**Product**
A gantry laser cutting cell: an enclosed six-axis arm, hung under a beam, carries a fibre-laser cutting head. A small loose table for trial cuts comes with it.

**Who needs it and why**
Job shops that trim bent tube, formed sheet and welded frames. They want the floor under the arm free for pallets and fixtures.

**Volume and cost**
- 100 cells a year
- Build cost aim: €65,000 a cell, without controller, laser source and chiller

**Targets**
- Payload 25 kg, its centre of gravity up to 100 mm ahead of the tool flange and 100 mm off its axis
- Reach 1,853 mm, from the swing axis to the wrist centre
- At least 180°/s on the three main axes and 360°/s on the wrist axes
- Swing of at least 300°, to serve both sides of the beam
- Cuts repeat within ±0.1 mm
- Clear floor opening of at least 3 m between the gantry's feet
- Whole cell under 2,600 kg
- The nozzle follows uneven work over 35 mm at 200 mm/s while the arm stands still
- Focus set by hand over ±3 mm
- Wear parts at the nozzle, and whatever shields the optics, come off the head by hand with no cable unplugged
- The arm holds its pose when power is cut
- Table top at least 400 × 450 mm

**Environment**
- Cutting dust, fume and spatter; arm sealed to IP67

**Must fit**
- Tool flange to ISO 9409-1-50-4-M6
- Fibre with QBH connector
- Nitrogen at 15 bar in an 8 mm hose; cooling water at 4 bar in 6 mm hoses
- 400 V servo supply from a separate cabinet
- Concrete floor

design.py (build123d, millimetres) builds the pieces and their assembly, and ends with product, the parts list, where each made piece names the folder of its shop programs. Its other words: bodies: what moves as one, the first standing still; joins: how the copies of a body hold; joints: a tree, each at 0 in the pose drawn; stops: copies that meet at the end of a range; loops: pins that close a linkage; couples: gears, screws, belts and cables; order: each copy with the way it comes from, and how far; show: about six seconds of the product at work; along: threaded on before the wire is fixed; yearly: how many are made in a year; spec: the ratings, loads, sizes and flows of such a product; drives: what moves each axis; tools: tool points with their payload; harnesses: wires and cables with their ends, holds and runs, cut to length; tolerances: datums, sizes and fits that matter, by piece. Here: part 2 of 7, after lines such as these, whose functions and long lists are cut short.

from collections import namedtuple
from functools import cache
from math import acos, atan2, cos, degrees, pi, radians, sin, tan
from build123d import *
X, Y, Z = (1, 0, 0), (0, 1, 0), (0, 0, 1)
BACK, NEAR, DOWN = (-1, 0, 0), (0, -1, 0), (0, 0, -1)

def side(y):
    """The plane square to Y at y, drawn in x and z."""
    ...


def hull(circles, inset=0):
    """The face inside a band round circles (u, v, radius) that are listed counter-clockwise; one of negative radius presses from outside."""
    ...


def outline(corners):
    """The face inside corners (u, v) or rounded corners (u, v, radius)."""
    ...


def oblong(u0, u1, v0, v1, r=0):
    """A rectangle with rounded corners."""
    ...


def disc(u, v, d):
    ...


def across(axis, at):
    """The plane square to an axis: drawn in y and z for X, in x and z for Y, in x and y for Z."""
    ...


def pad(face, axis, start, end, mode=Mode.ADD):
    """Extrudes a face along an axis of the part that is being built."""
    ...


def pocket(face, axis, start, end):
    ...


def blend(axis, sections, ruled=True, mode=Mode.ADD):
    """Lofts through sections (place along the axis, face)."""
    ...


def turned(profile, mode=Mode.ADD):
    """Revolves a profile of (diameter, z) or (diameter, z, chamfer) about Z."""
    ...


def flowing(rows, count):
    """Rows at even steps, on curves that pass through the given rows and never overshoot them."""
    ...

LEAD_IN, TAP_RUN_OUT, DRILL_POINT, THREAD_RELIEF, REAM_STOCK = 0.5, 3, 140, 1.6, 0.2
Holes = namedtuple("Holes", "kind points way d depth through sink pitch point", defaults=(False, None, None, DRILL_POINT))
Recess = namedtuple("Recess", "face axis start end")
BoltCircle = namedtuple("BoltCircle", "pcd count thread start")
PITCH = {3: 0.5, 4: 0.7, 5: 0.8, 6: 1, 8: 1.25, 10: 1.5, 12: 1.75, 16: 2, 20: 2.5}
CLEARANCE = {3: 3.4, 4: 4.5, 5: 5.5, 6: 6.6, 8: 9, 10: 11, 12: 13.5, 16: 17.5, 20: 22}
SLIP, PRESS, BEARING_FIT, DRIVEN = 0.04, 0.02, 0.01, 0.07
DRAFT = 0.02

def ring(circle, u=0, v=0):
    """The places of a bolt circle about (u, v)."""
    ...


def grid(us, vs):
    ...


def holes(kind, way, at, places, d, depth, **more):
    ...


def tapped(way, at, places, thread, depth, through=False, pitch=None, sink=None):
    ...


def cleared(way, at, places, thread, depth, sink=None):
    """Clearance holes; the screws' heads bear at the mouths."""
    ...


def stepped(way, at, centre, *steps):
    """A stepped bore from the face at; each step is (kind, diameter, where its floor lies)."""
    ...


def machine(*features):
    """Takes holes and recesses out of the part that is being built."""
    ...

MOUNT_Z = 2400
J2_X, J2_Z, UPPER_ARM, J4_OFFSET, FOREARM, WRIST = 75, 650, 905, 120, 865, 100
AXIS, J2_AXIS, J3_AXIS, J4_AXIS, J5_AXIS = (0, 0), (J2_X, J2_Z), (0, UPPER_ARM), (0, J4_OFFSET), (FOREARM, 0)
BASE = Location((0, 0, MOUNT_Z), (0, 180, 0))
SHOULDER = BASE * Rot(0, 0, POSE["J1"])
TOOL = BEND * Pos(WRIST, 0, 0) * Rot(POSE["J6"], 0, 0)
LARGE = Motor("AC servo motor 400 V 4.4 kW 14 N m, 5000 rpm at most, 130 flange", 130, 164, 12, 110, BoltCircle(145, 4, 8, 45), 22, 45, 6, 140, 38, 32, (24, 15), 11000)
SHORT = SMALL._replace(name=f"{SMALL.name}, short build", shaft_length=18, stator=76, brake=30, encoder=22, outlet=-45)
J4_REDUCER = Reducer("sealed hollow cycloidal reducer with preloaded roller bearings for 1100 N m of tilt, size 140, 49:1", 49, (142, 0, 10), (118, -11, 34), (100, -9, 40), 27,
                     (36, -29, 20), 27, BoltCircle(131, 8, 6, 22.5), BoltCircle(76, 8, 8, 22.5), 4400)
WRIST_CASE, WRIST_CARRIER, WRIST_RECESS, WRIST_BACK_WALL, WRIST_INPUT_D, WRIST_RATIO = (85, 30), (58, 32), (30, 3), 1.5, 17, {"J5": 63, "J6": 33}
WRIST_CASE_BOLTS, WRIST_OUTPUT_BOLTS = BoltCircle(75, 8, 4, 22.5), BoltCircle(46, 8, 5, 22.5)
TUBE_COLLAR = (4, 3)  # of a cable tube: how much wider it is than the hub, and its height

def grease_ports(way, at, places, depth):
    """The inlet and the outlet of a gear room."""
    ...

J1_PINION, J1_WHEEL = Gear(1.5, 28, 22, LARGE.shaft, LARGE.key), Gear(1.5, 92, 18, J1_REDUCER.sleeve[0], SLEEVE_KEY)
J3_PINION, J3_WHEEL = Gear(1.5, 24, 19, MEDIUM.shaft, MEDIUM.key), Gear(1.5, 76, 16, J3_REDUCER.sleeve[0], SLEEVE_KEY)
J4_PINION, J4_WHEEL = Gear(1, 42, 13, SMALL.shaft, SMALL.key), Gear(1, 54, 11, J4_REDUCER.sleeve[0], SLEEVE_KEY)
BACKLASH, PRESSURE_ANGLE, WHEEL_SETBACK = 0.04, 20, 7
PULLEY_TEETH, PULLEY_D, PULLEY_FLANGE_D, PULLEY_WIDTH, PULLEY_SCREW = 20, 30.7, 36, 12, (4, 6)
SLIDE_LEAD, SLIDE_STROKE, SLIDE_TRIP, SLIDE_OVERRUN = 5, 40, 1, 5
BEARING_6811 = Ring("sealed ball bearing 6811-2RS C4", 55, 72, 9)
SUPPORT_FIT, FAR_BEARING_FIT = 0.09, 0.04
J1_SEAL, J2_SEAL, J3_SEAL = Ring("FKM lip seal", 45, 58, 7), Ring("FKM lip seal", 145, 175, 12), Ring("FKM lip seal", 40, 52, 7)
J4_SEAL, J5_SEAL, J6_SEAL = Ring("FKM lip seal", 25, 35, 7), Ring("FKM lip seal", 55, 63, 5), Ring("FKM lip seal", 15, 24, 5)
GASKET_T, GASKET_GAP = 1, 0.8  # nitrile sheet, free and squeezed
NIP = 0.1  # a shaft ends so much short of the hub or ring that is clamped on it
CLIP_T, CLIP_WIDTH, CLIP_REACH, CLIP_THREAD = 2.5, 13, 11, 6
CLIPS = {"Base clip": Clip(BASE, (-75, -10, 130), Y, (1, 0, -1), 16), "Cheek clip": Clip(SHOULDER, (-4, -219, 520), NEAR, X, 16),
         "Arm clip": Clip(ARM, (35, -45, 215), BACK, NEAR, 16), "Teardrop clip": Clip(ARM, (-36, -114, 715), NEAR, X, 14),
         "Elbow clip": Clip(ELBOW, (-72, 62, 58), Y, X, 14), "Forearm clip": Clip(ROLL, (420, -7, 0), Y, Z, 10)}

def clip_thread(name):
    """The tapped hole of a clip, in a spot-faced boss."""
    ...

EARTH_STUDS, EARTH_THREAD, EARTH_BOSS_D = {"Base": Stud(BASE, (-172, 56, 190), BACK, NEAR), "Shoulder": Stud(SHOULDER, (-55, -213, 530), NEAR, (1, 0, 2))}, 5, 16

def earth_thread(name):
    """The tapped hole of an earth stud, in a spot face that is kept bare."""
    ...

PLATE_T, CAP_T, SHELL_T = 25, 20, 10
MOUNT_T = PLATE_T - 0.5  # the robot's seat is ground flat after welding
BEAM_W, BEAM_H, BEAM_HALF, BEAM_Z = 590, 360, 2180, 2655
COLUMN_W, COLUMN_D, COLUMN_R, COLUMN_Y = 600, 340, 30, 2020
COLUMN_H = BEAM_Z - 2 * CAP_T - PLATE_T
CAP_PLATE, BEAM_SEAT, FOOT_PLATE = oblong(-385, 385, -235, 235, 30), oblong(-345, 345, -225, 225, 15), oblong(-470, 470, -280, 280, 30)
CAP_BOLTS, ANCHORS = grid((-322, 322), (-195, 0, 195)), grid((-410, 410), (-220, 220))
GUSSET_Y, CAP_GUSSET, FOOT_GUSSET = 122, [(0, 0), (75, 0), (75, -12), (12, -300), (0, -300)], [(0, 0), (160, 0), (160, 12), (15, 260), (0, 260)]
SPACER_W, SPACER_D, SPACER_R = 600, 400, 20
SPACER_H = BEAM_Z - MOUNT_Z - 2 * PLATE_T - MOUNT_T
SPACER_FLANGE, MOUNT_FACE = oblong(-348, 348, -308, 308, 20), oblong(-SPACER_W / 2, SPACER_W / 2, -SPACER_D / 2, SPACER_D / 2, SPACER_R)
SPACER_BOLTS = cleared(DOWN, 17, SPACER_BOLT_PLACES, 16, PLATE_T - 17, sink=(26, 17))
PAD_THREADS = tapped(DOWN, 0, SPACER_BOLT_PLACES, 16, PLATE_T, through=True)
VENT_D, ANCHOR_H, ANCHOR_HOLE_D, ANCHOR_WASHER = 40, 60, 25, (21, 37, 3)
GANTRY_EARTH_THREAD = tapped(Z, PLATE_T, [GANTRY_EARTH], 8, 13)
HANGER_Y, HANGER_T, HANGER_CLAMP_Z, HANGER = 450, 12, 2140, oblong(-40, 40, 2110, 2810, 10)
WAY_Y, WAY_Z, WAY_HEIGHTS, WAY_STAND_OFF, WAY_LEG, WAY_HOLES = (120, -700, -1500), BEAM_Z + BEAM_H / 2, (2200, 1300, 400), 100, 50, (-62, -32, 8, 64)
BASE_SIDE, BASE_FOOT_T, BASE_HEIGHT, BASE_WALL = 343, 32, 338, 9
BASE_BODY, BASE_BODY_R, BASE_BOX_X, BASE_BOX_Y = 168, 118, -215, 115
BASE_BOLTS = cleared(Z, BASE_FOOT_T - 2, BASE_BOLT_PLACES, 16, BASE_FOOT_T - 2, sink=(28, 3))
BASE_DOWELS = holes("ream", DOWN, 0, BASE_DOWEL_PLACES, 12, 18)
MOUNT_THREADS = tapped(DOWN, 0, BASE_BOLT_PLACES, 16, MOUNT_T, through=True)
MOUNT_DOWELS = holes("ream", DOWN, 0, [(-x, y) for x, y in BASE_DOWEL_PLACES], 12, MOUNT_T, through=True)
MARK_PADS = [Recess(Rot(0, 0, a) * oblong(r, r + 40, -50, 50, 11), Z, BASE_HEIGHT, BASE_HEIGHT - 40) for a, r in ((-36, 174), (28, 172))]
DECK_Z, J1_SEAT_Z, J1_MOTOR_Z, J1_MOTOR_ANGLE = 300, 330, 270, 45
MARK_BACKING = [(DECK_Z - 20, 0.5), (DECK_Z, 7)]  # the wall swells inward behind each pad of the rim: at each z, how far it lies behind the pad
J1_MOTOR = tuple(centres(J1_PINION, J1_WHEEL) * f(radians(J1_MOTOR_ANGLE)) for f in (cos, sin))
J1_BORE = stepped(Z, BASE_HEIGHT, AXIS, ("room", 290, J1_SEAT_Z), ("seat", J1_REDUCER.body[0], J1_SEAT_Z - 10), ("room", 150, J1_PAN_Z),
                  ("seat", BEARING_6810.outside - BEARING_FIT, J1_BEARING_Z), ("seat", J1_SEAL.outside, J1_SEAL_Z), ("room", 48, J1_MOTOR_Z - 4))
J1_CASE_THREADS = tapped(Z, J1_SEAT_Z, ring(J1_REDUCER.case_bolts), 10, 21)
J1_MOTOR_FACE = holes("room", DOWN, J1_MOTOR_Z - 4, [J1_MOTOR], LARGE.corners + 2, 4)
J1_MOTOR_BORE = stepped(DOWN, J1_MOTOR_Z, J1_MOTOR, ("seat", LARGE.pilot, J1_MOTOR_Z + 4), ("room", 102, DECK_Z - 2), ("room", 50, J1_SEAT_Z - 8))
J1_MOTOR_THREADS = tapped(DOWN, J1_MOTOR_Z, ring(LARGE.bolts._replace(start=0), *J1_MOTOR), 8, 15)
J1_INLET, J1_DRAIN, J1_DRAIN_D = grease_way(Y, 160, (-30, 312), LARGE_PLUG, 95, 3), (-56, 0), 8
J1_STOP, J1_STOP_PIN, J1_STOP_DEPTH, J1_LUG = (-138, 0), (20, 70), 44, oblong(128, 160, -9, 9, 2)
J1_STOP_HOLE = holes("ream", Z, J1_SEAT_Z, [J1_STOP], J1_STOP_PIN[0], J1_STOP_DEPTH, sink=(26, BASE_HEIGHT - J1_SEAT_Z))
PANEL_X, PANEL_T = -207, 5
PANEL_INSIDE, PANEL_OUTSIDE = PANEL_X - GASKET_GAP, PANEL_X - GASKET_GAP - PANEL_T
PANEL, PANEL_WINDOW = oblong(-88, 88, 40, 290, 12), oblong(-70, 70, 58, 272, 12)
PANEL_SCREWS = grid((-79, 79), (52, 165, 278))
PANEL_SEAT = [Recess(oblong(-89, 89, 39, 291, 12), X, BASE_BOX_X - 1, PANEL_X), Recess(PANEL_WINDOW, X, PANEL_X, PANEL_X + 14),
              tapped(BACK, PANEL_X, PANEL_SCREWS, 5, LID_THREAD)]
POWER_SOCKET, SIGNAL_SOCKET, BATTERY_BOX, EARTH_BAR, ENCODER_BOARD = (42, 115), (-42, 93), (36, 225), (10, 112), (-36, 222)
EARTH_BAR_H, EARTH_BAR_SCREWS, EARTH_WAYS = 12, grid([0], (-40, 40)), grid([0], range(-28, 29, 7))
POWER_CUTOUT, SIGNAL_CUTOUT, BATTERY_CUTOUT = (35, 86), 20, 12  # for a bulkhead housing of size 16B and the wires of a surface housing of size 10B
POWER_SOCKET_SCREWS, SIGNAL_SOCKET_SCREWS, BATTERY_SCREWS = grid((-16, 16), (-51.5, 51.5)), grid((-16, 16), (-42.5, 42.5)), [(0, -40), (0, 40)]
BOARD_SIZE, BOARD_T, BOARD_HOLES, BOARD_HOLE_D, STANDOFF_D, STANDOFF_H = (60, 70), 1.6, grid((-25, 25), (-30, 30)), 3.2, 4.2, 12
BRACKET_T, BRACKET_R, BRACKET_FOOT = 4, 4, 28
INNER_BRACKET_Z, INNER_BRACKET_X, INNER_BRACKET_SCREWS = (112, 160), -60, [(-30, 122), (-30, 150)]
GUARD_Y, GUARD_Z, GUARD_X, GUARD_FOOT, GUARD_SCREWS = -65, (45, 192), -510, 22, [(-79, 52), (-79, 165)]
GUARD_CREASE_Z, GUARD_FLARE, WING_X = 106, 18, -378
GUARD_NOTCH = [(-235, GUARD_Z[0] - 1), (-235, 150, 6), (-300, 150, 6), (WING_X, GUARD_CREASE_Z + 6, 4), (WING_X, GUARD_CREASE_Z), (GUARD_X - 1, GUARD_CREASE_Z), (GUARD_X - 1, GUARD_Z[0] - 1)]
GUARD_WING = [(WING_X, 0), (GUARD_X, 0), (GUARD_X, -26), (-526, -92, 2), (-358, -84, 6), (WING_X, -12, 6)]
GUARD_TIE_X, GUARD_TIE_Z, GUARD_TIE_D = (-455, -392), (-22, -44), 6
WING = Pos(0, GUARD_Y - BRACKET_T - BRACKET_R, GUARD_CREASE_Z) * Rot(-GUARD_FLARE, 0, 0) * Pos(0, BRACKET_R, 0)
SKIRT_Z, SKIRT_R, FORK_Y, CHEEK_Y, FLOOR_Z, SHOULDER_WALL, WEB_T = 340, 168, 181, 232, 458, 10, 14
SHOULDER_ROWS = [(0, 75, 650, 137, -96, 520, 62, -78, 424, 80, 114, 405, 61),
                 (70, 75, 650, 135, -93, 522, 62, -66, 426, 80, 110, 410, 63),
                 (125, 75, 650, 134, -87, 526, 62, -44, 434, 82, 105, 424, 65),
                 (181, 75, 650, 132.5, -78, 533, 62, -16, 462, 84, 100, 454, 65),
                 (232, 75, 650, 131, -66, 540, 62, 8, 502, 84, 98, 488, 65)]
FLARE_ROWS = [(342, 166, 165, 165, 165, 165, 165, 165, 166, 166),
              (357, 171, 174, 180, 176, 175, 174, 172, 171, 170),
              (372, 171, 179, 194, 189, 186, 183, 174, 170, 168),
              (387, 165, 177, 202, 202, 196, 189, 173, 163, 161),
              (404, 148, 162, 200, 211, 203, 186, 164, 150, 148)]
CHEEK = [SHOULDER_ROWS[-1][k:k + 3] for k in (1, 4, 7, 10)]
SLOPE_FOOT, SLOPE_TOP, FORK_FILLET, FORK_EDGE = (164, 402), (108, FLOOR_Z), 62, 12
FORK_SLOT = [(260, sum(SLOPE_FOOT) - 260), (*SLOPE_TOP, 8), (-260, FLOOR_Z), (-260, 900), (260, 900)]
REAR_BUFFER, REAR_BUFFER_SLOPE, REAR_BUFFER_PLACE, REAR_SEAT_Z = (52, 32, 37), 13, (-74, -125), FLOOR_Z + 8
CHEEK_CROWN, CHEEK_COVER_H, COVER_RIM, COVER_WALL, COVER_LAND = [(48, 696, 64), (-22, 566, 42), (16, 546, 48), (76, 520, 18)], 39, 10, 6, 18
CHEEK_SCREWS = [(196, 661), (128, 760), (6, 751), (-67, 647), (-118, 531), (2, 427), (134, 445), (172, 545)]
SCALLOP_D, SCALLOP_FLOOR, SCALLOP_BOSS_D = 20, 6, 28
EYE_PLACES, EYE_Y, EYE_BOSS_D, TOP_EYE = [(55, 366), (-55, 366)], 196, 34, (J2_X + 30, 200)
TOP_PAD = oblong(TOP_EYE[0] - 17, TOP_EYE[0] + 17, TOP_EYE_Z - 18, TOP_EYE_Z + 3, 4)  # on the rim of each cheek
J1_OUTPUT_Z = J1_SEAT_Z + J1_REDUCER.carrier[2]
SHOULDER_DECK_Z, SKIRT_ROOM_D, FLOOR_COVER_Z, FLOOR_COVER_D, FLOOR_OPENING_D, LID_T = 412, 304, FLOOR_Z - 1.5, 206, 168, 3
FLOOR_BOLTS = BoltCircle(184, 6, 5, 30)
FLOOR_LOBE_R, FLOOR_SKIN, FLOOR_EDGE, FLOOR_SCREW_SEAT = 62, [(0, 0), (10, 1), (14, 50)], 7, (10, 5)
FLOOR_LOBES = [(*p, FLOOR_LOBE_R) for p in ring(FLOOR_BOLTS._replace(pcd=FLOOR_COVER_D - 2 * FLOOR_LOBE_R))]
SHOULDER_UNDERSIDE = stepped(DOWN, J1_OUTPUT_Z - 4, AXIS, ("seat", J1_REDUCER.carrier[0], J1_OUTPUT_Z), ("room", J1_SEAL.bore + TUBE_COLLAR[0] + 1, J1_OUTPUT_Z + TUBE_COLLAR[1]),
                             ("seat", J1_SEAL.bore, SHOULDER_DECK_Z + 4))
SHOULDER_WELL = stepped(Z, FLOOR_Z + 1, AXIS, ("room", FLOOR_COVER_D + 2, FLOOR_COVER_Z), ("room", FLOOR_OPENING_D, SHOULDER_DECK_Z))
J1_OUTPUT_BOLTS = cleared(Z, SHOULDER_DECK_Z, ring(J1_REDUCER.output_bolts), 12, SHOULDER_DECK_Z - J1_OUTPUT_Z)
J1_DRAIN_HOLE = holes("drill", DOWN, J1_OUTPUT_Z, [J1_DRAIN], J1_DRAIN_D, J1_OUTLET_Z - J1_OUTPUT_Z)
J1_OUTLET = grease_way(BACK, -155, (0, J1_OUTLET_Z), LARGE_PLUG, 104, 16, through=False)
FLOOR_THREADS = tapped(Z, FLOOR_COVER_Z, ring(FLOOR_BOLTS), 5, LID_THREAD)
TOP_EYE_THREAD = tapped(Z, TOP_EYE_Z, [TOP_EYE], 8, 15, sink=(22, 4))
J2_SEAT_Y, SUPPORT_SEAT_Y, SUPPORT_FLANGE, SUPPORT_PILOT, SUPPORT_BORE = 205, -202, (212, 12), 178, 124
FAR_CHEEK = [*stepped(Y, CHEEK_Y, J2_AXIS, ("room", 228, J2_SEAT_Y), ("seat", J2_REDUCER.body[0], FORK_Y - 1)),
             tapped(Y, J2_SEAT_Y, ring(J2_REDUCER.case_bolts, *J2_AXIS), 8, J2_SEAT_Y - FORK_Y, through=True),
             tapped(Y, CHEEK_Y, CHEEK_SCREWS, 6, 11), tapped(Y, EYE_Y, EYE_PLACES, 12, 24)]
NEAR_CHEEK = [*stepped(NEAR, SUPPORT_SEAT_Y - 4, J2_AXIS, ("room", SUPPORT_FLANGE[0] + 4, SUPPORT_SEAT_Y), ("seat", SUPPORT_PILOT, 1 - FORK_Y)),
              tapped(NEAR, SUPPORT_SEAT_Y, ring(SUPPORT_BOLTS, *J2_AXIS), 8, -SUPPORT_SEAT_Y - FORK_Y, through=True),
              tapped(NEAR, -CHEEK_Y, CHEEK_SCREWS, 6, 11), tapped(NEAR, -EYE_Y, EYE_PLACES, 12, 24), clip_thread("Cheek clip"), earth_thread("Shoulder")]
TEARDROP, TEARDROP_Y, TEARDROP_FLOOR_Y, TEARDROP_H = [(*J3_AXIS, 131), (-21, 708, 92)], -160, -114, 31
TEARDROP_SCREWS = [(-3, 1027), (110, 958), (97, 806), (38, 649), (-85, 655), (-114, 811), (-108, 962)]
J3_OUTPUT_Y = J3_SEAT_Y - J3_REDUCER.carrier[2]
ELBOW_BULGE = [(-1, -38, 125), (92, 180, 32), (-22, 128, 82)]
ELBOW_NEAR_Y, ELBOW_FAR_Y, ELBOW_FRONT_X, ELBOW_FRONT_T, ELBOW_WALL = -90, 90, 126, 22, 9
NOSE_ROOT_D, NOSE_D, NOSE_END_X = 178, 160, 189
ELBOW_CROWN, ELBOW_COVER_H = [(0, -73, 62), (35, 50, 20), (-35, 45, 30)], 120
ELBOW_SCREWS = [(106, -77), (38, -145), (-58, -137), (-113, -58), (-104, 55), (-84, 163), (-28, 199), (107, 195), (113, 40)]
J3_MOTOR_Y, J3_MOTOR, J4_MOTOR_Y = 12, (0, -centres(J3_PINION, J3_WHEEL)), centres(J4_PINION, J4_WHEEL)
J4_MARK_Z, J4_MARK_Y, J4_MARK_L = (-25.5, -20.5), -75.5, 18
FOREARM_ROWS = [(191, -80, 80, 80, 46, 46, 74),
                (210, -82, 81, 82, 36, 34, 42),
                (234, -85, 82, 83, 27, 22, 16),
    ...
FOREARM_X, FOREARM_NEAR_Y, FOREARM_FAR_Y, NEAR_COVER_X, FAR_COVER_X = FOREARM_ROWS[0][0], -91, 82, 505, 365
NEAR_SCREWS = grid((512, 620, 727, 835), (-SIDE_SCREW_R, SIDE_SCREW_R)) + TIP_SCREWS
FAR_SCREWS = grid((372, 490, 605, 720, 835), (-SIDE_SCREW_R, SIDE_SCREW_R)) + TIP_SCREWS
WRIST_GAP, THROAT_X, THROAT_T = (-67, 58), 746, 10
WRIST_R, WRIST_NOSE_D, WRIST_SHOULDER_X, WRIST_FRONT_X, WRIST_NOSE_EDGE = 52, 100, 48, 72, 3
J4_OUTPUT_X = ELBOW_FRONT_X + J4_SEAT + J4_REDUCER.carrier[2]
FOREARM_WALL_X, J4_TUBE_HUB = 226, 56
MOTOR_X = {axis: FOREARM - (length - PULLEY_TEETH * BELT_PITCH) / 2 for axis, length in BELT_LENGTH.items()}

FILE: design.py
MOTOR_Y, MOTOR_WAY, BELT_ROOM_Y = {"J5": -77, "J6": 68}, {"J5": NEAR, "J6": Y}, {"J5": -81, "J6": 73}
MOTOR_PLATE, MOTOR_PLATE_T, MOTOR_PLATE_SCREWS, TAKE_UP, BELT_ROOM_R = (-50, 40), 5, grid((-36, 26), (-37, 37)), 3, 43.5
PULLEY_Z = SHORT.shaft_length - PULLEY_WIDTH
# The J5 reducer's bearing locates the wrist through the hub in the near cheek; the trunnion slides freely in the far bearing.
HUB_SEAT_Y, HUB_FLANGE, HUB_BOLTS = -75, (84, 7.5), BoltCircle(72, 8, 5, 0)
FAR_BEARING_Y = BELT_ROOM_Y["J6"] - BEARING_6811.width
RETAINER, RETAINER_BOLTS = (67, 86, 1), BoltCircle(80, 4, 3, 45)  # a screwed ring shuts that bearing's outer ring in: bore, outside, thickness


def belt_room(axis, face_y, inside_y):
    """The belt's room in a cheek, the seat of the motor's plate, the window that the motor passes, and the plate's threads."""
    x, floor, seat, r = MOTOR_X[axis], BELT_ROOM_Y[axis], MOTOR_Y[axis], BELT_ROOM_R
    back, front, half = x + MOTOR_PLATE[0] - TAKE_UP, x + MOTOR_PLATE[1] + TAKE_UP, SHORT.square / 2 + 1.5
    return [Recess(hull([(*J5_AXIS, r), (back + 9, r - 9, 9), (back + 9, 9 - r, 9)]), Y, face_y, floor), Recess(oblong(back, front, -r, r, 9), Y, floor, seat),
            Recess(oblong(x - half - SHORT.socket[1] - TAKE_UP, x + half + TAKE_UP, -half, half, 7), Y, seat, inside_y - MOTOR_WAY[axis][1]),
            tapped(MOTOR_WAY[axis], seat, [(x + u, v) for u, v in MOTOR_PLATE_SCREWS], 5, abs(seat - inside_y), through=True)]


THROAT_SCREWS = grid((-48, -4.5, 39), (-49, 49))
J4_OUTPUT_BOLTS = cleared(X, FOREARM_WALL_X, ring(J4_REDUCER.output_bolts), 8, FOREARM_WALL_X - J4_OUTPUT_X)
FOREARM_BACK_FACE = holes("room", X, FOREARM_WALL_X + 4, [AXIS], 94, 4)
FOREARM_BACK = [*stepped(BACK, FOREARM_X, AXIS, ("room", 124, J4_OUTPUT_X - 4), ("seat", J4_REDUCER.carrier[0], J4_OUTPUT_X),
                         ("room", J4_TUBE_HUB + TUBE_COLLAR[0] + 1, J4_OUTPUT_X + TUBE_COLLAR[1]), ("seat", J4_TUBE_HUB, FOREARM_WALL_X + 4)), J4_OUTPUT_BOLTS]
NEAR_COVER_SEAT = Recess(oblong(NEAR_COVER_X, FOREARM + 75, -75, 75, 11), Y, FOREARM_NEAR_Y - 10, FOREARM_NEAR_Y)
FAR_COVER_SEAT = Recess(oblong(FAR_COVER_X, FOREARM + 75, -80, 80, 11), Y, FOREARM_FAR_Y + 7, FOREARM_FAR_Y)
J5_BELT_ROOM, J6_BELT_ROOM = belt_room("J5", FOREARM_NEAR_Y, WRIST_GAP[0]), belt_room("J6", FOREARM_FAR_Y, WRIST_GAP[1])
HAND_HOLE = Recess(oblong(385, 600, -40, 40, 16), Y, FOREARM_FAR_Y, 69)
FOREARM_NEAR_SIDE = [NEAR_COVER_SEAT, *J5_BELT_ROOM, Recess(oblong(FOREARM_X - 7, NOSE_END_X + J4_MARK_L, *J4_MARK_Z, 2.2), Y, FOREARM_ROWS[1][1] - 1, J4_MARK_Y),
                     *stepped(NEAR, BELT_ROOM_Y["J5"], J5_AXIS, ("room", HUB_FLANGE[0] + 1, HUB_SEAT_Y), ("seat", WRIST_CARRIER[0], WRIST_GAP[0] + 1)),
                     tapped(NEAR, HUB_SEAT_Y, ring(HUB_BOLTS, *J5_AXIS), 5, WRIST_GAP[0] - HUB_SEAT_Y, through=True), tapped(NEAR, FOREARM_NEAR_Y, NEAR_SCREWS, 4, 9.5)]
FOREARM_FAR_SIDE = [FAR_COVER_SEAT, *J6_BELT_ROOM, HAND_HOLE,
                    *stepped(Y, BELT_ROOM_Y["J6"], J5_AXIS, ("seat", BEARING_6811.outside - FAR_BEARING_FIT, FAR_BEARING_Y), ("seat", J5_SEAL.outside, WRIST_GAP[1] - 1)),
                    tapped(Y, BELT_ROOM_Y["J6"], ring(RETAINER_BOLTS, *J5_AXIS), RETAINER_BOLTS.thread, 8), tapped(Y, FOREARM_FAR_Y, FAR_SCREWS, 4, 9.5), clip_thread("Forearm clip")]
THROAT_THREADS = tapped(X, THROAT_X, THROAT_SCREWS, 4, 9)
THROAT_HALF, THROAT_JOINT = 56, 1.5
THROAT_PLATE = oblong(WRIST_GAP[0] + THROAT_JOINT, WRIST_GAP[1] - THROAT_JOINT, -THROAT_HALF, THROAT_HALF, 4)
THROAT_BOLTS = cleared(X, THROAT_X + 4.5, THROAT_SCREWS, 4, 4.5, sink=(8, THROAT_T - 4.5))
# Wrist body, from the wrist's centre. Both reducers and the mitre gears share its grease room.
WRIST_SIDES, J5_SEAT_Y, J6_SEAT_X, MITRE_ROOM_D = (WRIST_GAP[0] + 2, WRIST_GAP[1] - 2), -33.5, 56, 50
FAR_TRUNNION_Y, CROSS_BEARING_Y, CROSS_SLEEVE_D, TRUNNION_BOLTS = WRIST_SIDES[1] - 3, 31, 34, BoltCircle(43, 6, 4, 0)
WRIST_FRONT = [*stepped(X, WRIST_FRONT_X, AXIS, ("seat", WRIST_CASE[0], J6_SEAT_X), ("room", MITRE_ROOM_D, -22)), tapped(X, J6_SEAT_X, ring(WRIST_CASE_BOLTS), 4, 8.1)]
WRIST_NEAR_SIDE = [*stepped(NEAR, WRIST_SIDES[0], AXIS, ("seat", WRIST_CASE[0], J5_SEAT_Y), ("room", 36, -16)),
                   tapped(NEAR, J5_SEAT_Y, ring(WRIST_CASE_BOLTS), 4, 8.1)]
WRIST_FAR_SIDE = [*stepped(Y, WRIST_SIDES[1], AXIS, ("room", BEARING_6811.bore + 1, FAR_TRUNNION_Y), ("seat", CROSS_SLEEVE_D, 17)), tapped(Y, FAR_TRUNNION_Y, ring(TRUNNION_BOLTS), 4, 11)]
J6_GREASE = [grease_ports(way, way[2] * WRIST_R, [(20, 0)], WRIST_R - MITRE_ROOM_D / 2 + 1) for way in (Z, DOWN)]
# Tool flange to ISO 9409-1-50-4-M6
FLANGE_D, FLANGE_RECESS, FLANGE_BOLTS, FLANGE_DOWEL = 63, (31.5, 6), BoltCircle(50, 4, 6, 45), 6

# ---------------------------------------------------------------- Sizes: cutting head, from the flange; z runs toward the nozzle

BEAM_AXIS, HEAD_HALF, HEAD_EDGE = (175, 0), 25, 3
HEAD_TOP_Z, HEAD_JOINT_Z, HEAD_BOTTOM_Z, CONE_END_Z, TIP_HOLDER_END_Z, NOZZLE_Z = -21, 60, 186, 226, 271, 282
FIBRE_TUBE_L, FIBRE_SOCKET_L, FIBRE_PLUG_L, CERAMIC_T = 80, 27, 83, 4
BRACKET_HALF, BRACKET_BACK_X, SLIDE_X = 32, 73, 85
HEAD_BRACKET = [(0, -28), (SLIDE_X, -28), (SLIDE_X, 158), (BRACKET_BACK_X, 158), (BRACKET_BACK_X, 28, 42), (0, 28)]
SLIDE_FRONT_X, SLIDE_HALF, SLIDE_Z, SLIDE_SCREW_X, CARRIAGE_X, CARRIAGE_Z = 130, 34, (-18, 158), 108, 139, (50, 120)
SLIDE_FIXINGS, CARRIAGE_FIXINGS, HEAD_FIXINGS = grid((-27, 27), (85, 146)), grid((-31, 31), (60, 110)), grid((-16, 16), (84, 138))
# A vane on the carriage's dog runs into the slot of each limit switch, which senses it so far inside its mouth; the slots
DOG_Y, DOG_Z, VANE_X, VANE_T, SWITCH_MOUTH, SWITCH_SENSES, SWITCH_SLOT, SWITCH_Y = -42, sum(CARRIAGE_Z) / 2, (117, 127), 1.5, 33, 3, (3, 10), -47
VANE_HALF = SWITCH_MOUTH + SWITCH_SENSES - SLIDE_STROKE / 2 - SLIDE_TRIP
SWITCH_CABLE = (99, -40)
SWITCH_SOCKETS = {"Slide switch": (137, -43, 10), "Lower slide switch": (*SWITCH_CABLE, DOG_Z + SWITCH_MOUTH)}
SWITCH_TIES = {"upper slide tie": (*SWITCH_CABLE, -7), "lower slide tie": (*SWITCH_CABLE, 65)}
HEAD_PLATE = oblong(-37, 37, 20, 150, 4)
HEAD_BRACKET_BOLTS = cleared(X, 12, ring(FLANGE_BOLTS), 6, 12, sink=(11, SLIDE_X - 12))
SLIDE_BOLTS = cleared(BACK, BRACKET_BACK_X, SLIDE_FIXINGS, 5, SLIDE_X - BRACKET_BACK_X)
HEAD_BACK_X, HEAD_FRONT_X = BEAM_AXIS[0] - HEAD_HALF, BEAM_AXIS[0] + HEAD_HALF
HEAD_PLATE_BOLTS = cleared(X, HEAD_BACK_X - 5, CARRIAGE_FIXINGS, 4, HEAD_BACK_X - 5 - CARRIAGE_X, sink=(8, 5))
HEAD_BOLTS = cleared(BACK, CARRIAGE_X + 5, HEAD_FIXINGS, 4, HEAD_BACK_X - 5 - CARRIAGE_X, sink=(8, 5))
DIAL_Z, DIAL_D, DRAWER_Z, DRAWER_H, DRAWER_W, DRAWER_FRONT_T = 108, 42, 156, 14, 28, 4
# Optics, water and gas
LENS_CELL, LENS_DEPTH, COLLIMATOR_F, FOCUS_F, LIGHT_BORE, WINDOW = (33, 14), 9, 100, 150, 28, (22, 4)
FIBRE_TUBE_Z = HEAD_TOP_Z - FIBRE_TUBE_L
COLLIMATOR_SEAT_Z, FOCUS_CELL_Z = FIBRE_TUBE_Z + COLLIMATOR_F + LENS_DEPTH, NOZZLE_Z - FOCUS_F - LENS_DEPTH
COLLIMATOR_Z = COLLIMATOR_SEAT_Z - LENS_CELL[1]
# Four screws shift the collimating lens to centre the beam in the nozzle; a pin on the dial raises and lowers the focusing lens.
CENTRING, CENTRING_SCREW, FOCUS_TRAVEL, DIAL_PIN, DIAL_JOURNAL, DIAL_KEEPER, DIAL_GROOVE = 0.5, (4, 8), 4, (4, 10), (22, 8), (3, 12), (18, 3.2, 4.5)
LENS_RING, DIAL_RING, WINDOW_RING, DRAWER_RING, CONE_RING = (28, 2), (22, 1.5), (17, 1.5), (20, 1.5), (30, 1.5)  # O-rings: bore and cord
# The window lies in the drawer from above, on its O-ring and under a threaded ring; a second O-ring is stretched into a groove of the underside.
GAS_BORE, WINDOW_Z, WINDOW_NUT, DRAWER_GROOVE, DRAWER_SLOT_R, DRAWER_LEAD_IN = 16, 154.5, (19, 24, 4), (20.4, 24.4, 1.15), 4.2, 1
# The gas cone is screwed on by its flange and clocked by a pin, so its coaxial socket always faces the sensor box. From that socket a spring probe leads to the contact
# of the ceramic ring, which sits on two pins under a union nut: it is changed by hand, and the lead stays plugged in. Pins, probe and socket
CONE_FLANGE, CONE_D, CONE_BORE, CONE_SPIGOT_L, CONE_BOLTS, CONE_PIN, CONE_PIN_OUT = (50, 4), 38, 15, 4, BoltCircle(44, 4, 3, 45), (2, 6), 2
NUT_SEAT_Z, CERAMIC_SEAT_Z, NUT_D, CERAMIC_FLANGE, CERAMIC_NECK_D, CERAMIC_RING, CONTACT_CIRCLE = 212, 219, 34, (26.6, 4), 23, (CONE_BORE, 1), BoltCircle(22, 3, 0, 90)
PROBE_PLACE, *CERAMIC_PIN_PLACES = ring(CONTACT_CIRCLE)
FLANGE_PIN_PLACE, PROBE, SENSOR_SOCKET_AT, SENSOR_SOCKET_THREAD, SENSOR_SOCKET_H = (-CONE_BOLTS.pcd / 2, 0), (2.5, 24.5), (0, 18, 196), (6, 0.75, 3), 8
TIE_RODS = grid((BEAM_AXIS[0] - 19, BEAM_AXIS[0] + 19), (-19, 19))
BLOCK_BOLTS = cleared(DOWN, HEAD_JOINT_Z - 20, TIE_RODS, 4, 20, sink=(7.5, HEAD_JOINT_Z - 20 - HEAD_TOP_Z))
GAS_PORT, DRAWER_SCREWS = (BEAM_AXIS[0], 171), grid((-21, 21), [DRAWER_Z])
SENSOR_BOX, SENSOR_BOX_H, SENSOR_BOARD, SENSOR_BOARD_Z = oblong(BEAM_AXIS[0] - 21, BEAM_AXIS[0] + 21, 72, 146, 5), 20, (26, 46), 109
SENSOR_BOX_SCREWS, SENSOR_BOARD_HOLES, SENSOR_SPACER = [(BEAM_AXIS[0] + 12, 77), (BEAM_AXIS[0] + 12, 141)], [(-9, -19), (9, 19)], 3
GAP_SENSOR_PINS = ["+5V", "GND", "LSCL", "LSDA"]
# Slit grommets shut both ends of the sensor box: the z of each, the y and the diameter of its cable
GROMMETS, GROMMET = {"Cable grommet": (76, 31.3, 3.8), "Coax grommet": (142, 31.3, 1.8)}, (13, 5, 12)

BUNDLE_D = 34
ClampSize = namedtuple("ClampSize", "length width height bore pitch thread grip screw")
DIN_CLAMP = ClampSize(71, 30, 58, 33.7, 52, 6, 50, 60)  # DIN 3015-1, group 5
LOW_CLAMP = ClampSize(62, 30, 42, 33, 48, 5, 42, 50)  # the head's is milled, in two like halves
BundleClamp = namedtuple("BundleClamp", "link seat up along size", defaults=[DIN_CLAMP])
BUNDLE_CLAMPS = {"Shoulder clamp": BundleClamp(SHOULDER, (-15, CHEEK_Y + GASKET_GAP + CHEEK_COVER_H, 585), Y, Vector(Z).rotate(Axis.Y, -25)),
                 "Hanger clamp": BundleClamp(BASE, (-BEAM_W / 2 - HANGER_T, HANGER_Y, MOUNT_Z - HANGER_CLAMP_Z), BACK, Z),
                 "Head clamp": BundleClamp(TOOL, (50, 0, -28), DOWN, Y, LOW_CLAMP)}


def clamp_threads(name, depth, through=False):
    """The two tapped holes under a bundle clamp."""
    c = BUNDLE_CLAMPS[name]
    step = Vector(c.along).cross(Vector(c.up)) * (c.size.pitch / 2)
    return Holes("tap", [tuple(Vector(c.seat) + step * way) for way in (-1, 1)], c.up, c.size.thread, depth, through, pitch=PITCH[c.size.thread])


def clamp_holes(size, at):
    """The clearance holes of a bundle clamp, down from that height."""
    return cleared(Z, at, grid((-size.pitch / 2, size.pitch / 2), [0]), size.thread, at)


# ---------------------------------------------------------------- Sizes: table, from the middle of its footprint

TABLE = Location((-842, 58, 0), (0, 0, -2))
TABLE_W, TABLE_D, TABLE_H, TABLE_T, PROFILE = 490, 550, 400, 10, 45
LEG_H, LEG_X, LEG_Y = TABLE_H - TABLE_T, (TABLE_W - PROFILE) / 2, (TABLE_D - PROFILE) / 2
PROFILE_CORE, PROFILE_SLOT = 6.8, [(5, 22.5), (5, 18.5), (10, 18.5), (10, 15), (5, 10)]
TABLE_SCREWS_X, TABLE_WINDOW, SPARE_THREADS = (-186, 0, 186), oblong(-22, 28, 88, 170, 5), grid((-48, 54), (111, 147))
CORNER_BRACKET, CORNER_SCREW = (70, 38, 6), 48
FIXTURE_PLATE = [(-88, -264, 3), (4, -232, 3), (4, -218, 3), (58, -218, 3), (58, -166, 3), (14, -166, 3), (14, -72, 3), (-118, -72, 3), (-118, -116, 3), (-16, -116, 3), (-16, -178, 3), (-104, -210, 3)]
FIXTURE_T = 8
# The toggle clamp stands on that plate, with its x toward the work. Its bar reaches into the tube and presses the lower wall on to the table.
TOGGLE_PLACE, TOGGLE_SCREWS = Location((-62, -228, TABLE_H + FIXTURE_T), (0, 0, 200)), grid((-20, 4), (-15, 15))
FIXTURE_HOLES = [tuple((TOGGLE_PLACE * Pos(*p)).position)[:2] for p in TOGGLE_SCREWS]
OFFCUT, OFFCUT_PLACE = (40, 2, 80), (-195, -252)


# ---------------------------------------------------------------- Plain shapes


def plate(face, thickness, cut_outs=(), features=()):
    """A flat piece on z = 0, with cut openings and machined holes."""
    with BuildPart() as part:
        pad(face, Z, 0, thickness)
        for opening in cut_outs:
            pocket(opening, Z, 0, thickness)
        machine(*features)
    return part.part


def screw_holes(places, thread):
    return [disc(u, v, CLEARANCE[thread]) for u, v in places]


def shifted(places, by):
    return [(u + by[0], v + by[1]) for u, v in places]


def round_part(profile, *features):
    with BuildPart() as part:
        turned(profile)
        machine(*features)
    return part.part


def box_tube(w, d, wall, r, length):
    with BuildPart() as part:
        with BuildSketch():
            RectangleRounded(w, d, r)
            RectangleRounded(w - 2 * wall, d - 2 * wall, r - wall, mode=Mode.SUBTRACT)
        extrude(amount=length)
    return part.part


def gasket(outside, inside, places, thread):
    return plate(outside, GASKET_T, [*inside, *screw_holes(places, thread)])


# ---------------------------------------------------------------- Gantry


def make_column():
    return box_tube(COLUMN_W, COLUMN_D, SHELL_T, COLUMN_R, COLUMN_H)


def make_foot_plate():
    return plate(FOOT_PLATE, PLATE_T, [disc(*AXIS, VENT_D), *(disc(*p, ANCHOR_HOLE_D) for p in ANCHORS)], [GANTRY_EARTH_THREAD])


def make_cap_plate():
    return plate(CAP_PLATE, CAP_T, screw_holes(CAP_BOLTS, 20))


def make_cap_gusset():
    return plate(outline(CAP_GUSSET), SHELL_T)


def make_foot_gusset():
    return plate(outline(FOOT_GUSSET), SHELL_T)


def make_beam_flange():
    return plate(oblong(-BEAM_W / 2, BEAM_W / 2, -BEAM_HALF, BEAM_HALF), SHELL_T)


def make_beam_web():
    return plate(oblong(-BEAM_HALF, BEAM_HALF, 0, BEAM_H - 2 * SHELL_T), SHELL_T)


def make_beam_rib():
    half, height = BEAM_W / 2 - SHELL_T, BEAM_H - 2 * SHELL_T
    return plate(oblong(-half, half, 0, height), SHELL_T, [disc(0, height / 2, VENT_D)])


def make_beam_seat():
    return plate(BEAM_SEAT, CAP_T, screw_holes(CAP_BOLTS, 20))


def make_beam_pad():
    return plate(SPACER_FLANGE, PLATE_T, features=[PAD_THREADS])


HANGER_THREADS = tapped(Z, HANGER_T, grid((-DIN_CLAMP.pitch / 2, DIN_CLAMP.pitch / 2), [HANGER_CLAMP_Z]), DIN_CLAMP.thread, HANGER_T, through=True)


def make_bundle_hanger():
    return plate(HANGER, HANGER_T, features=[HANGER_THREADS])


def make_spacer_flange():
    return plate(SPACER_FLANGE, PLATE_T, [disc(*AXIS, VENT_D)], [SPACER_BOLTS])


def make_spacer_box():
    return box_tube(SPACER_W, SPACER_D, SHELL_T, SPACER_R, SPACER_H)


def make_mounting_plate():
    return plate(MOUNT_FACE, MOUNT_T, features=[MOUNT_THREADS, MOUNT_DOWELS])


# ---------------------------------------------------------------- Base


def base_body(start, end, wall=0, back=0):
    """The rounded body and the connector box behind it, both tapering upward."""
    with BuildPart() as body:
        square = lambda by: oblong(by - BASE_BODY, BASE_BODY - by, by - BASE_BODY, BASE_BODY - by, BASE_BODY_R - by)
        box = lambda by: oblong(back or BASE_BOX_X + by, 0, by - BASE_BOX_Y, BASE_BOX_Y - by, 24 - by)
        for section in (square, box):
            blend(Z, [(z, section(wall + z * DRAFT)) for z in (start, end)])
    return body.part


@cache
def base_outside():
    with BuildPart() as part:
        half = BASE_SIDE / 2
        blend(Z, [(0, oblong(-half, half, -half, half, 22)), (BASE_FOOT_T, oblong(1 - half, half - 1, 1 - half, half - 1, 21))])
        add(base_body(0, BASE_HEIGHT))
    return part.part


def base_room(start=0):
    """The room under the deck, less the gear pan and the bosses of motor, stop pin, rim pads and earth stud."""
    with BuildPart() as room:
        add(base_body(start, DECK_Z, BASE_WALL, PANEL_X + 13))
        pocket(disc(*AXIS, 170), Z, J1_MOTOR_Z - 3, DECK_Z)
        pocket(disc(*J1_STOP, 2 * J1_STOP_PIN[0]), Z, J1_SEAT_Z - J1_STOP_DEPTH - 9, DECK_Z)
        pocket(hull([(*p, 13) for p in ring(LARGE.bolts._replace(start=0), *J1_MOTOR)]), Z, J1_MOTOR_Z - 3, DECK_Z)
        for mark in MARK_PADS:
            blend(Z, [(z, Face(mark.face.outer_wire().offset_2d(by))) for z, by in MARK_BACKING], mode=Mode.SUBTRACT)
        x, y, z = EARTH_STUDS["Base"].seat
        pocket(hull([(y, z, EARTH_BOSS_D / 2 - 1), (BASE_BOX_Y, z, 5)]), X, x - 2, x + 15)
    return room.part

def make_base():
    with BuildPart() as part:
        add(base_outside())
        add(base_room(), mode=Mode.SUBTRACT)
        machine(*J1_BORE, J1_CASE_THREADS, J1_STOP_HOLE, BASE_BOLTS, *MARK_PADS, J1_MOTOR_FACE, *J1_MOTOR_BORE, J1_MOTOR_THREADS, *J1_INLET, BASE_DOWELS, *PANEL_SEAT,
                earth_thread("Base"))
    return part.part


PANEL_THREADS = [tapped(Z, PANEL_T, shifted(POWER_SOCKET_SCREWS, POWER_SOCKET) + shifted(BATTERY_SCREWS, BATTERY_BOX) + INNER_BRACKET_SCREWS, 4, PANEL_T, through=True),
                 tapped(Z, PANEL_T, shifted(SIGNAL_SOCKET_SCREWS, SIGNAL_SOCKET), 4, PANEL_T, through=True),
                 tapped(Z, PANEL_T, shifted(EARTH_BAR_SCREWS, EARTH_BAR), EARTH_THREAD, PANEL_T, through=True),
                 holes("ream", Z, PANEL_T, shifted(BOARD_HOLES, ENCODER_BOARD), STANDOFF_D, PANEL_T, through=True)]


def make_connector_plate():
    (u, v), (w, h) = POWER_SOCKET, POWER_CUTOUT
    openings = [oblong(u - w / 2, u + w / 2, v - h / 2, v + h / 2, 3), disc(*SIGNAL_SOCKET, SIGNAL_CUTOUT), disc(*BATTERY_BOX, BATTERY_CUTOUT)]
    return plate(PANEL, PANEL_T, openings + screw_holes(PANEL_SCREWS, 5), PANEL_THREADS)


def make_connector_gasket():
    return gasket(PANEL, [PANEL_WINDOW], PANEL_SCREWS, 5)


# A bent angle: the outer corner (x, y), the ways that its leg (along x) and its foot (along y) run, and their holes and notches.
Angle = namedtuple("Angle", "corner leg foot z foot_holes leg_holes notches", defaults=[()])
CABLE_BRACKET = Angle((PANEL_INSIDE, CLIPS["Base clip"].seat[1]), INNER_BRACKET_X - PANEL_INSIDE, -BRACKET_FOOT, INNER_BRACKET_Z,
                      (INNER_BRACKET_SCREWS, CLEARANCE[4]), ([CLIPS["Base clip"].seat[::2]], CLEARANCE[CLIP_THREAD]))
CABLE_GUARD = Angle((PANEL_OUTSIDE, GUARD_Y), GUARD_X - PANEL_OUTSIDE, -GUARD_FOOT, GUARD_Z, (GUARD_SCREWS, CLEARANCE[5]), ([], 0), [GUARD_NOTCH])
GUARD_HOLES = cleared(X, PANEL_OUTSIDE, GUARD_SCREWS, 5, BRACKET_T)
WAY_BRACKET = Angle((-WAY_LEG / 2, 0), WAY_LEG, -WAY_STAND_OFF, (-80, 80), ([], 0), (grid([0], WAY_HOLES), 8))


def bent_angle(a):
    (x, y), dx, dy = a.corner, BRACKET_T * a.leg / abs(a.leg), BRACKET_T * a.foot / abs(a.foot)
    with BuildPart() as part:
        pad(outline([(x, y, BRACKET_R + BRACKET_T), (x + a.leg, y), (x + a.leg, y + dy), (x + dx, y + dy, BRACKET_R), (x + dx, y + a.foot), (x, y + a.foot)]), Z, *a.z)
        for place in a.foot_holes[0]:
            pocket(disc(*place, a.foot_holes[1]), X, x, x + dx)
        for place in a.leg_holes[0]:
            pocket(disc(*place, a.leg_holes[1]), Y, y, y + dy)
        for notch in a.notches:
            pocket(outline(notch), Y, y, y + dy)
    return part.part


def make_cable_bracket():
    return bent_angle(CABLE_BRACKET)


def guard_wing():
    return (outline(GUARD_WING) - [disc(*p, GUARD_TIE_D) for p in grid(GUARD_TIE_X, GUARD_TIE_Z)]).face()


def make_cable_guard():
    with BuildPart() as part:
        add(bent_angle(CABLE_GUARD))
        root = across(Z, GUARD_CREASE_Z) * oblong(GUARD_X, WING_X, GUARD_Y - BRACKET_T, GUARD_Y)
        revolve(root, Axis((0, GUARD_Y - BRACKET_T - BRACKET_R, GUARD_CREASE_Z), BACK), GUARD_FLARE)
        extrude(WING * (side(0) * guard_wing()), amount=BRACKET_T, dir=Plane(WING).y_dir)
    return part.part


def make_way_bracket():
    return bent_angle(WAY_BRACKET)


def make_encoder_board():
    w, h = BOARD_SIZE
    return plate(oblong(-w / 2, w / 2, -h / 2, h / 2), BOARD_T, [disc(*p, BOARD_HOLE_D) for p in BOARD_HOLES])


def cable_tube(bore, d, length, hub, grip):
    """A tube that keeps the grease from the harness. Its hub is pressed into the link, and its collar is shut in between the link and the reducer's output, at z = 0."""
    collar, height = hub + TUBE_COLLAR[0], TUBE_COLLAR[1]
    return [(bore, -length, 0.8), (d - SLIP, -length, 0.8), (d - SLIP, NIP), (collar, NIP), (collar, height), (hub + DRIVEN, height), (hub + DRIVEN, grip, LEAD_IN), (bore, grip, 1.5)]


J1_TUBE = cable_tube(40, J1_SEAL.bore, J1_OUTPUT_Z - J1_MOTOR_Z, J1_SEAL.bore, SHOULDER_DECK_Z - J1_OUTPUT_Z)
J3_TUBE = cable_tube(35, J3_SEAL.bore, J3_MOTOR_Y + 4 - J3_OUTPUT_Y, J3_SEAL.bore, J3_OUTPUT_Y - TEARDROP_FLOOR_Y)
J4_TUBE = cable_tube(21, J4_SEAL.bore, J4_OUTPUT_X - ELBOW_FRONT_X, J4_TUBE_HUB, FOREARM_WALL_X - J4_OUTPUT_X)


def make_j1_cable_tube():
    return round_part(J1_TUBE)


def make_j3_cable_tube():
    return round_part(J3_TUBE)


def make_j4_cable_tube():
    return round_part(J4_TUBE)


# ---------------------------------------------------------------- Gears


def tooth_flank(module, teeth, backlash=BACKLASH):
    """(radius, half angle) along an involute flank, from root to tip."""
    pitch_r = module * teeth / 2
    base_r, root_r, tip_r = pitch_r * cos(radians(PRESSURE_ANGLE)), pitch_r - 1.25 * module, pitch_r + module
    involute = lambda r: tan(acos(min(base_r / r, 1))) - acos(min(base_r / r, 1))
    half = (pi * module / 2 - backlash) / (2 * pitch_r) + involute(pitch_r)
    start = max(base_r, root_r)
    return [(r, half - involute(r)) for r in sorted({root_r, start, (start + tip_r) / 2, tip_r})]


def gear_face(gear):
    """The outline of a spur gear, with a tooth on +x."""
    flank, step, edges = tooth_flank(gear.module, gear.teeth), 2 * pi / gear.teeth, []
    polar = lambda r, a: Vector(r * cos(a), r * sin(a))
    for k in range(gear.teeth):
        up, down = [polar(r, k * step - a) for r, a in flank], [polar(r, k * step + a) for r, a in flank]
        edges += [Edge.make_three_point_arc(*up[-3:]), Edge.make_line(up[-1], down[-1]), Edge.make_three_point_arc(*down[-3:]),
                  Edge.make_line(down[0], polar(flank[0][0], (k + 1) * step - flank[0][1]))]
        edges += [Edge.make_line(*points[:2]) for points in (up, down) if len(flank) > 3]
    return Face(Wire(edges))


def key_top(d, key):
    """How far a parallel key (DIN 6885) reaches from the shaft's axis."""
    return d / 2 + 0.4 * key


def keyed_gear(gear):
    with BuildPart() as part:
        pad(gear_face(gear), Z, 0, gear.width)
        bore = gear.bore - PRESS
        turned([(0, 0), (bore + 1, 0), (bore, LEAD_IN), (bore, gear.width - LEAD_IN), (bore + 1, gear.width), (0, gear.width)], Mode.SUBTRACT)
        pocket(oblong(0, key_top(gear.bore, gear.key) + 0.3, -gear.key / 2, gear.key / 2), Z, 0, gear.width)
    return part.part


def make_j1_pinion():
    return keyed_gear(J1_PINION)


def make_j1_wheel():
    return keyed_gear(J1_WHEEL)


def make_j3_pinion():
    return keyed_gear(J3_PINION)


def make_j3_wheel():
    return keyed_gear(J3_WHEEL)


def make_j4_pinion():
    return keyed_gear(J4_PINION)


def make_j4_wheel():
    return keyed_gear(J4_WHEEL)


def tip_d(gear):
    return gear.module * (gear.teeth + 2)


def flats(across_flats, start, end):
    """Two flats on the end of a shaft along Z."""
    return [Recess(Rot(0, 0, turn) * oblong(across_flats / 2, across_flats / 2 + 12, -14, 14, 5.5), Z, start, end) for turn in (0, 180)]


def double_d(d, across_flats):
    """The bore for a shaft with two flats."""
    return (disc(0, 0, d) & oblong(-across_flats / 2, across_flats / 2, -d, d)).face()


# ---------------------------------------------------------------- Shoulder


def shoulder_flank(way, inset=0):
    """One half of the shoulder, before the fork is cut."""
    with BuildPart() as flank:
        blend(Y, [(way * row[0], hull([row[k:k + 3] for k in (1, 4, 7, 10)], inset)) for row in flowing(SHOULDER_ROWS, 9)], ruled=False)
    return flank.part


@cache
def fork_slot(grown=0):
    """The arched room between the cheeks, with the slope for the buffers at its front."""
    with BuildPart() as slot:
        pad(outline([(x, z - grown, *r) for x, z, *r in FORK_SLOT]), Y, -FORK_Y - grown, FORK_Y + grown)
        fillet([e for e in slot.edges() if e.bounding_box().size.Y < 1 and e.bounding_box().max.Z < J2_Z], FORK_FILLET + grown)
    return slot.part


def flare_section(radii):
    """A smooth outline through radii that run from +x round to -x, alike on both sides."""
    round_about = [*radii, *radii[-2:0:-1]]
    return Face(Wire([Edge.make_spline([Vector(r, 0).rotate(Axis.Z, 360 * k / len(round_about)) for k, r in enumerate(round_about)],
                                       periodic=True, parameters=list(range(len(round_about) + 1)))]))


@cache
def shoulder_outside():
    with BuildPart() as part:
        add(shoulder_flank(1))
        add(fork_slot(), mode=Mode.SUBTRACT)
        fillet([e for e in part.edges().filter_by(GeomType.BSPLINE) if fork_slot().shell().distance_to(e @ 0.5) < 0.01], FORK_EDGE)
        mirror(about=Plane.XZ)
        turned([(0, SKIRT_Z), (2 * SKIRT_R, SKIRT_Z), (2 * SKIRT_R + 1, SKIRT_Z + 22), (2 * SKIRT_R - 30, SKIRT_Z + 40), (0, SKIRT_Z + 40)])
        blend(Z, [(z, flare_section(radii)) for z, *radii in FLARE_ROWS], ruled=False)
        pad(Pos(*REAR_BUFFER_PLACE) * buffer_face(*REAR_BUFFER[:2]), Z, FLOOR_Z - 2, REAR_SEAT_Z)
        for way in (1, -1):
            eyes = [(*place, EYE_BOSS_D / 2) for place in EYE_PLACES]
            blend(Y, [(way * 130, hull(eyes, -7)), (way * EYE_Y, hull(eyes))])
            blend(Y, [(way * (FORK_Y + 4), TOP_PAD), (way * (CHEEK_Y - 6), Face(TOP_PAD.outer_wire().offset_2d(-1.2)))])
    return part.part


def skirt_room(start=SKIRT_Z):
    """The room round the J1 reducer, less the stop's lug."""
    with BuildPart() as room:
        turned([(0, start), (SKIRT_ROOM_D, start), (SKIRT_ROOM_D, J1_OUTPUT_Z - 4, 12), (0, J1_OUTPUT_Z - 4)])
        pocket(J1_LUG, Z, SKIRT_Z + 2, J1_OUTPUT_Z)
    return room.part


@cache
def shoulder_room():
    """The cable way under the floor and the rooms in both cheeks, less the bosses round J2."""
    with BuildPart() as room:
        add([shoulder_flank(way, SHOULDER_WALL) for way in (1, -1)])
        pad(oblong(-300, 300, SHOULDER_DECK_Z + 3, 900), Y, 16 - CHEEK_Y, CHEEK_Y - 16, Mode.INTERSECT)
        add(fork_slot(WEB_T), mode=Mode.SUBTRACT)
        for way in (1, -1):
            pad(hull(CHEEK, COVER_LAND + 2), Y, way * (CHEEK_Y - 17), way * (CHEEK_Y + 4))
        pocket(disc(*J2_AXIS, 270), Y, FORK_Y, J2_SEAT_Y + 3)
        pocket(disc(*J2_AXIS, SUPPORT_FLANGE[0] + 2), Y, -FORK_Y, SUPPORT_SEAT_Y - 3)
        x, y, z = CLIPS["Cheek clip"].seat
        pocket(disc(x, z, 20), Y, -FORK_Y, y - 2)
        x, y, z = EARTH_STUDS["Shoulder"].seat
        pocket(disc(x, z, EARTH_BOSS_D), Y, -FORK_Y, y - 2)
    return room.part


def make_shoulder():
    with BuildPart() as part:
        add(shoulder_outside())
        for room in (skirt_room(), shoulder_room()):
            add(room, mode=Mode.SUBTRACT)
        machine(*SHOULDER_UNDERSIDE, *SHOULDER_WELL, J1_OUTPUT_BOLTS, J1_DRAIN_HOLE, *J1_OUTLET, FLOOR_THREADS, TOP_EYE_THREAD, *FAR_CHEEK, *NEAR_CHEEK)
    return part.part


# A cast cover: the way it faces, its seat's y, sections (height, face) of its outside and its room, its screws, their thread, the diameter and height of their seats,
# and the seats that have a boss behind them.
Dome = namedtuple("Dome", "way seat outside room screws thread sunk backed", defaults=(6, (SCALLOP_D, SCALLOP_FLOOR), ()))


def faceted_dome(way, seat, rim, crown, height, screws):
    outside = [(0, hull(rim, 1)), (COVER_RIM, hull(rim, 3)), (COVER_RIM + 4, hull(rim, 7)), (height - 1.5, hull(crown, -5)), (height, hull(crown))]
    room = [(0, hull(rim, COVER_LAND + 1)), (COVER_RIM, hull(rim, COVER_LAND + 4)), (height - COVER_WALL, hull(crown, 1))]
    return Dome(way, way[1] * (abs(seat) + GASKET_GAP), outside, room, screws, backed=screws)


# Bosses keep the walls of the cheek, elbow and teardrop covers closed behind the sunk screws
NEAR_CHEEK_COVER = faceted_dome(NEAR, CHEEK_Y, CHEEK, CHEEK_CROWN, CHEEK_COVER_H, CHEEK_SCREWS)
FAR_CHEEK_COVER = faceted_dome(Y, CHEEK_Y, CHEEK, CHEEK_CROWN, CHEEK_COVER_H, CHEEK_SCREWS)
ELBOW_RIM = [(x, z, r - 2) for x, z, r in ELBOW_BULGE]
ELBOW_COVER = faceted_dome(Y, ELBOW_FAR_Y, ELBOW_RIM, ELBOW_CROWN, ELBOW_COVER_H, ELBOW_SCREWS)
TEARDROP_COVER = Dome(NEAR, TEARDROP_Y - GASKET_GAP, [(0, hull(TEARDROP)), (13, hull(TEARDROP, 1.5)), (TEARDROP_H, hull(TEARDROP, 19))],
                      [(0, hull(TEARDROP, COVER_LAND + 2)), (14, hull(TEARDROP, COVER_LAND + 4)), (TEARDROP_H - 5, hull(TEARDROP, 30))], TEARDROP_SCREWS, backed=TEARDROP_SCREWS)
TEARDROP_BLEND = 18
FLOOR_COVER = Dome(NEAR, 0, [(h, hull(FLOOR_LOBES, by)) for h, by in FLOOR_SKIN], [(0, disc(*AXIS, FLOOR_OPENING_D - 4)), (4, disc(*AXIS, FLOOR_OPENING_D - 10)), (7, disc(*AXIS, 96))],
                   ring(FLOOR_BOLTS), FLOOR_BOLTS.thread, FLOOR_SCREW_SEAT)


def dome_body(dome, sections, blend_r=0):
    with BuildPart() as body:
        blend(Y, [(dome.seat + dome.way[1] * h, face) for h, face in sections])
        if blend_r:
            fillet([e for e in body.edges() if e.bounding_box().size.Y < 0.1 and abs(e.center().Y - dome.seat) > 1], blend_r)
    return body.part


def dome_room(dome):
    """The room of a cover, less the bosses behind its screws' seats."""
    height = dome.outside[-1][0]
    with BuildPart() as room:
        add(dome_body(dome, dome.room))
        for place in dome.backed:
            blend(Y, [(dome.seat + dome.way[1] * h, disc(*place, SCALLOP_BOSS_D + 2 * h * DRAFT)) for h in (0, height)], mode=Mode.SUBTRACT)
    return room.part


def dome_bolts(dome):
    """The sunk screws of a cover."""
    d, floor = dome.sunk
    return cleared(dome.way, dome.seat + dome.way[1] * floor, dome.screws, dome.thread, floor, sink=(d, dome.outside[-1][0] - floor))
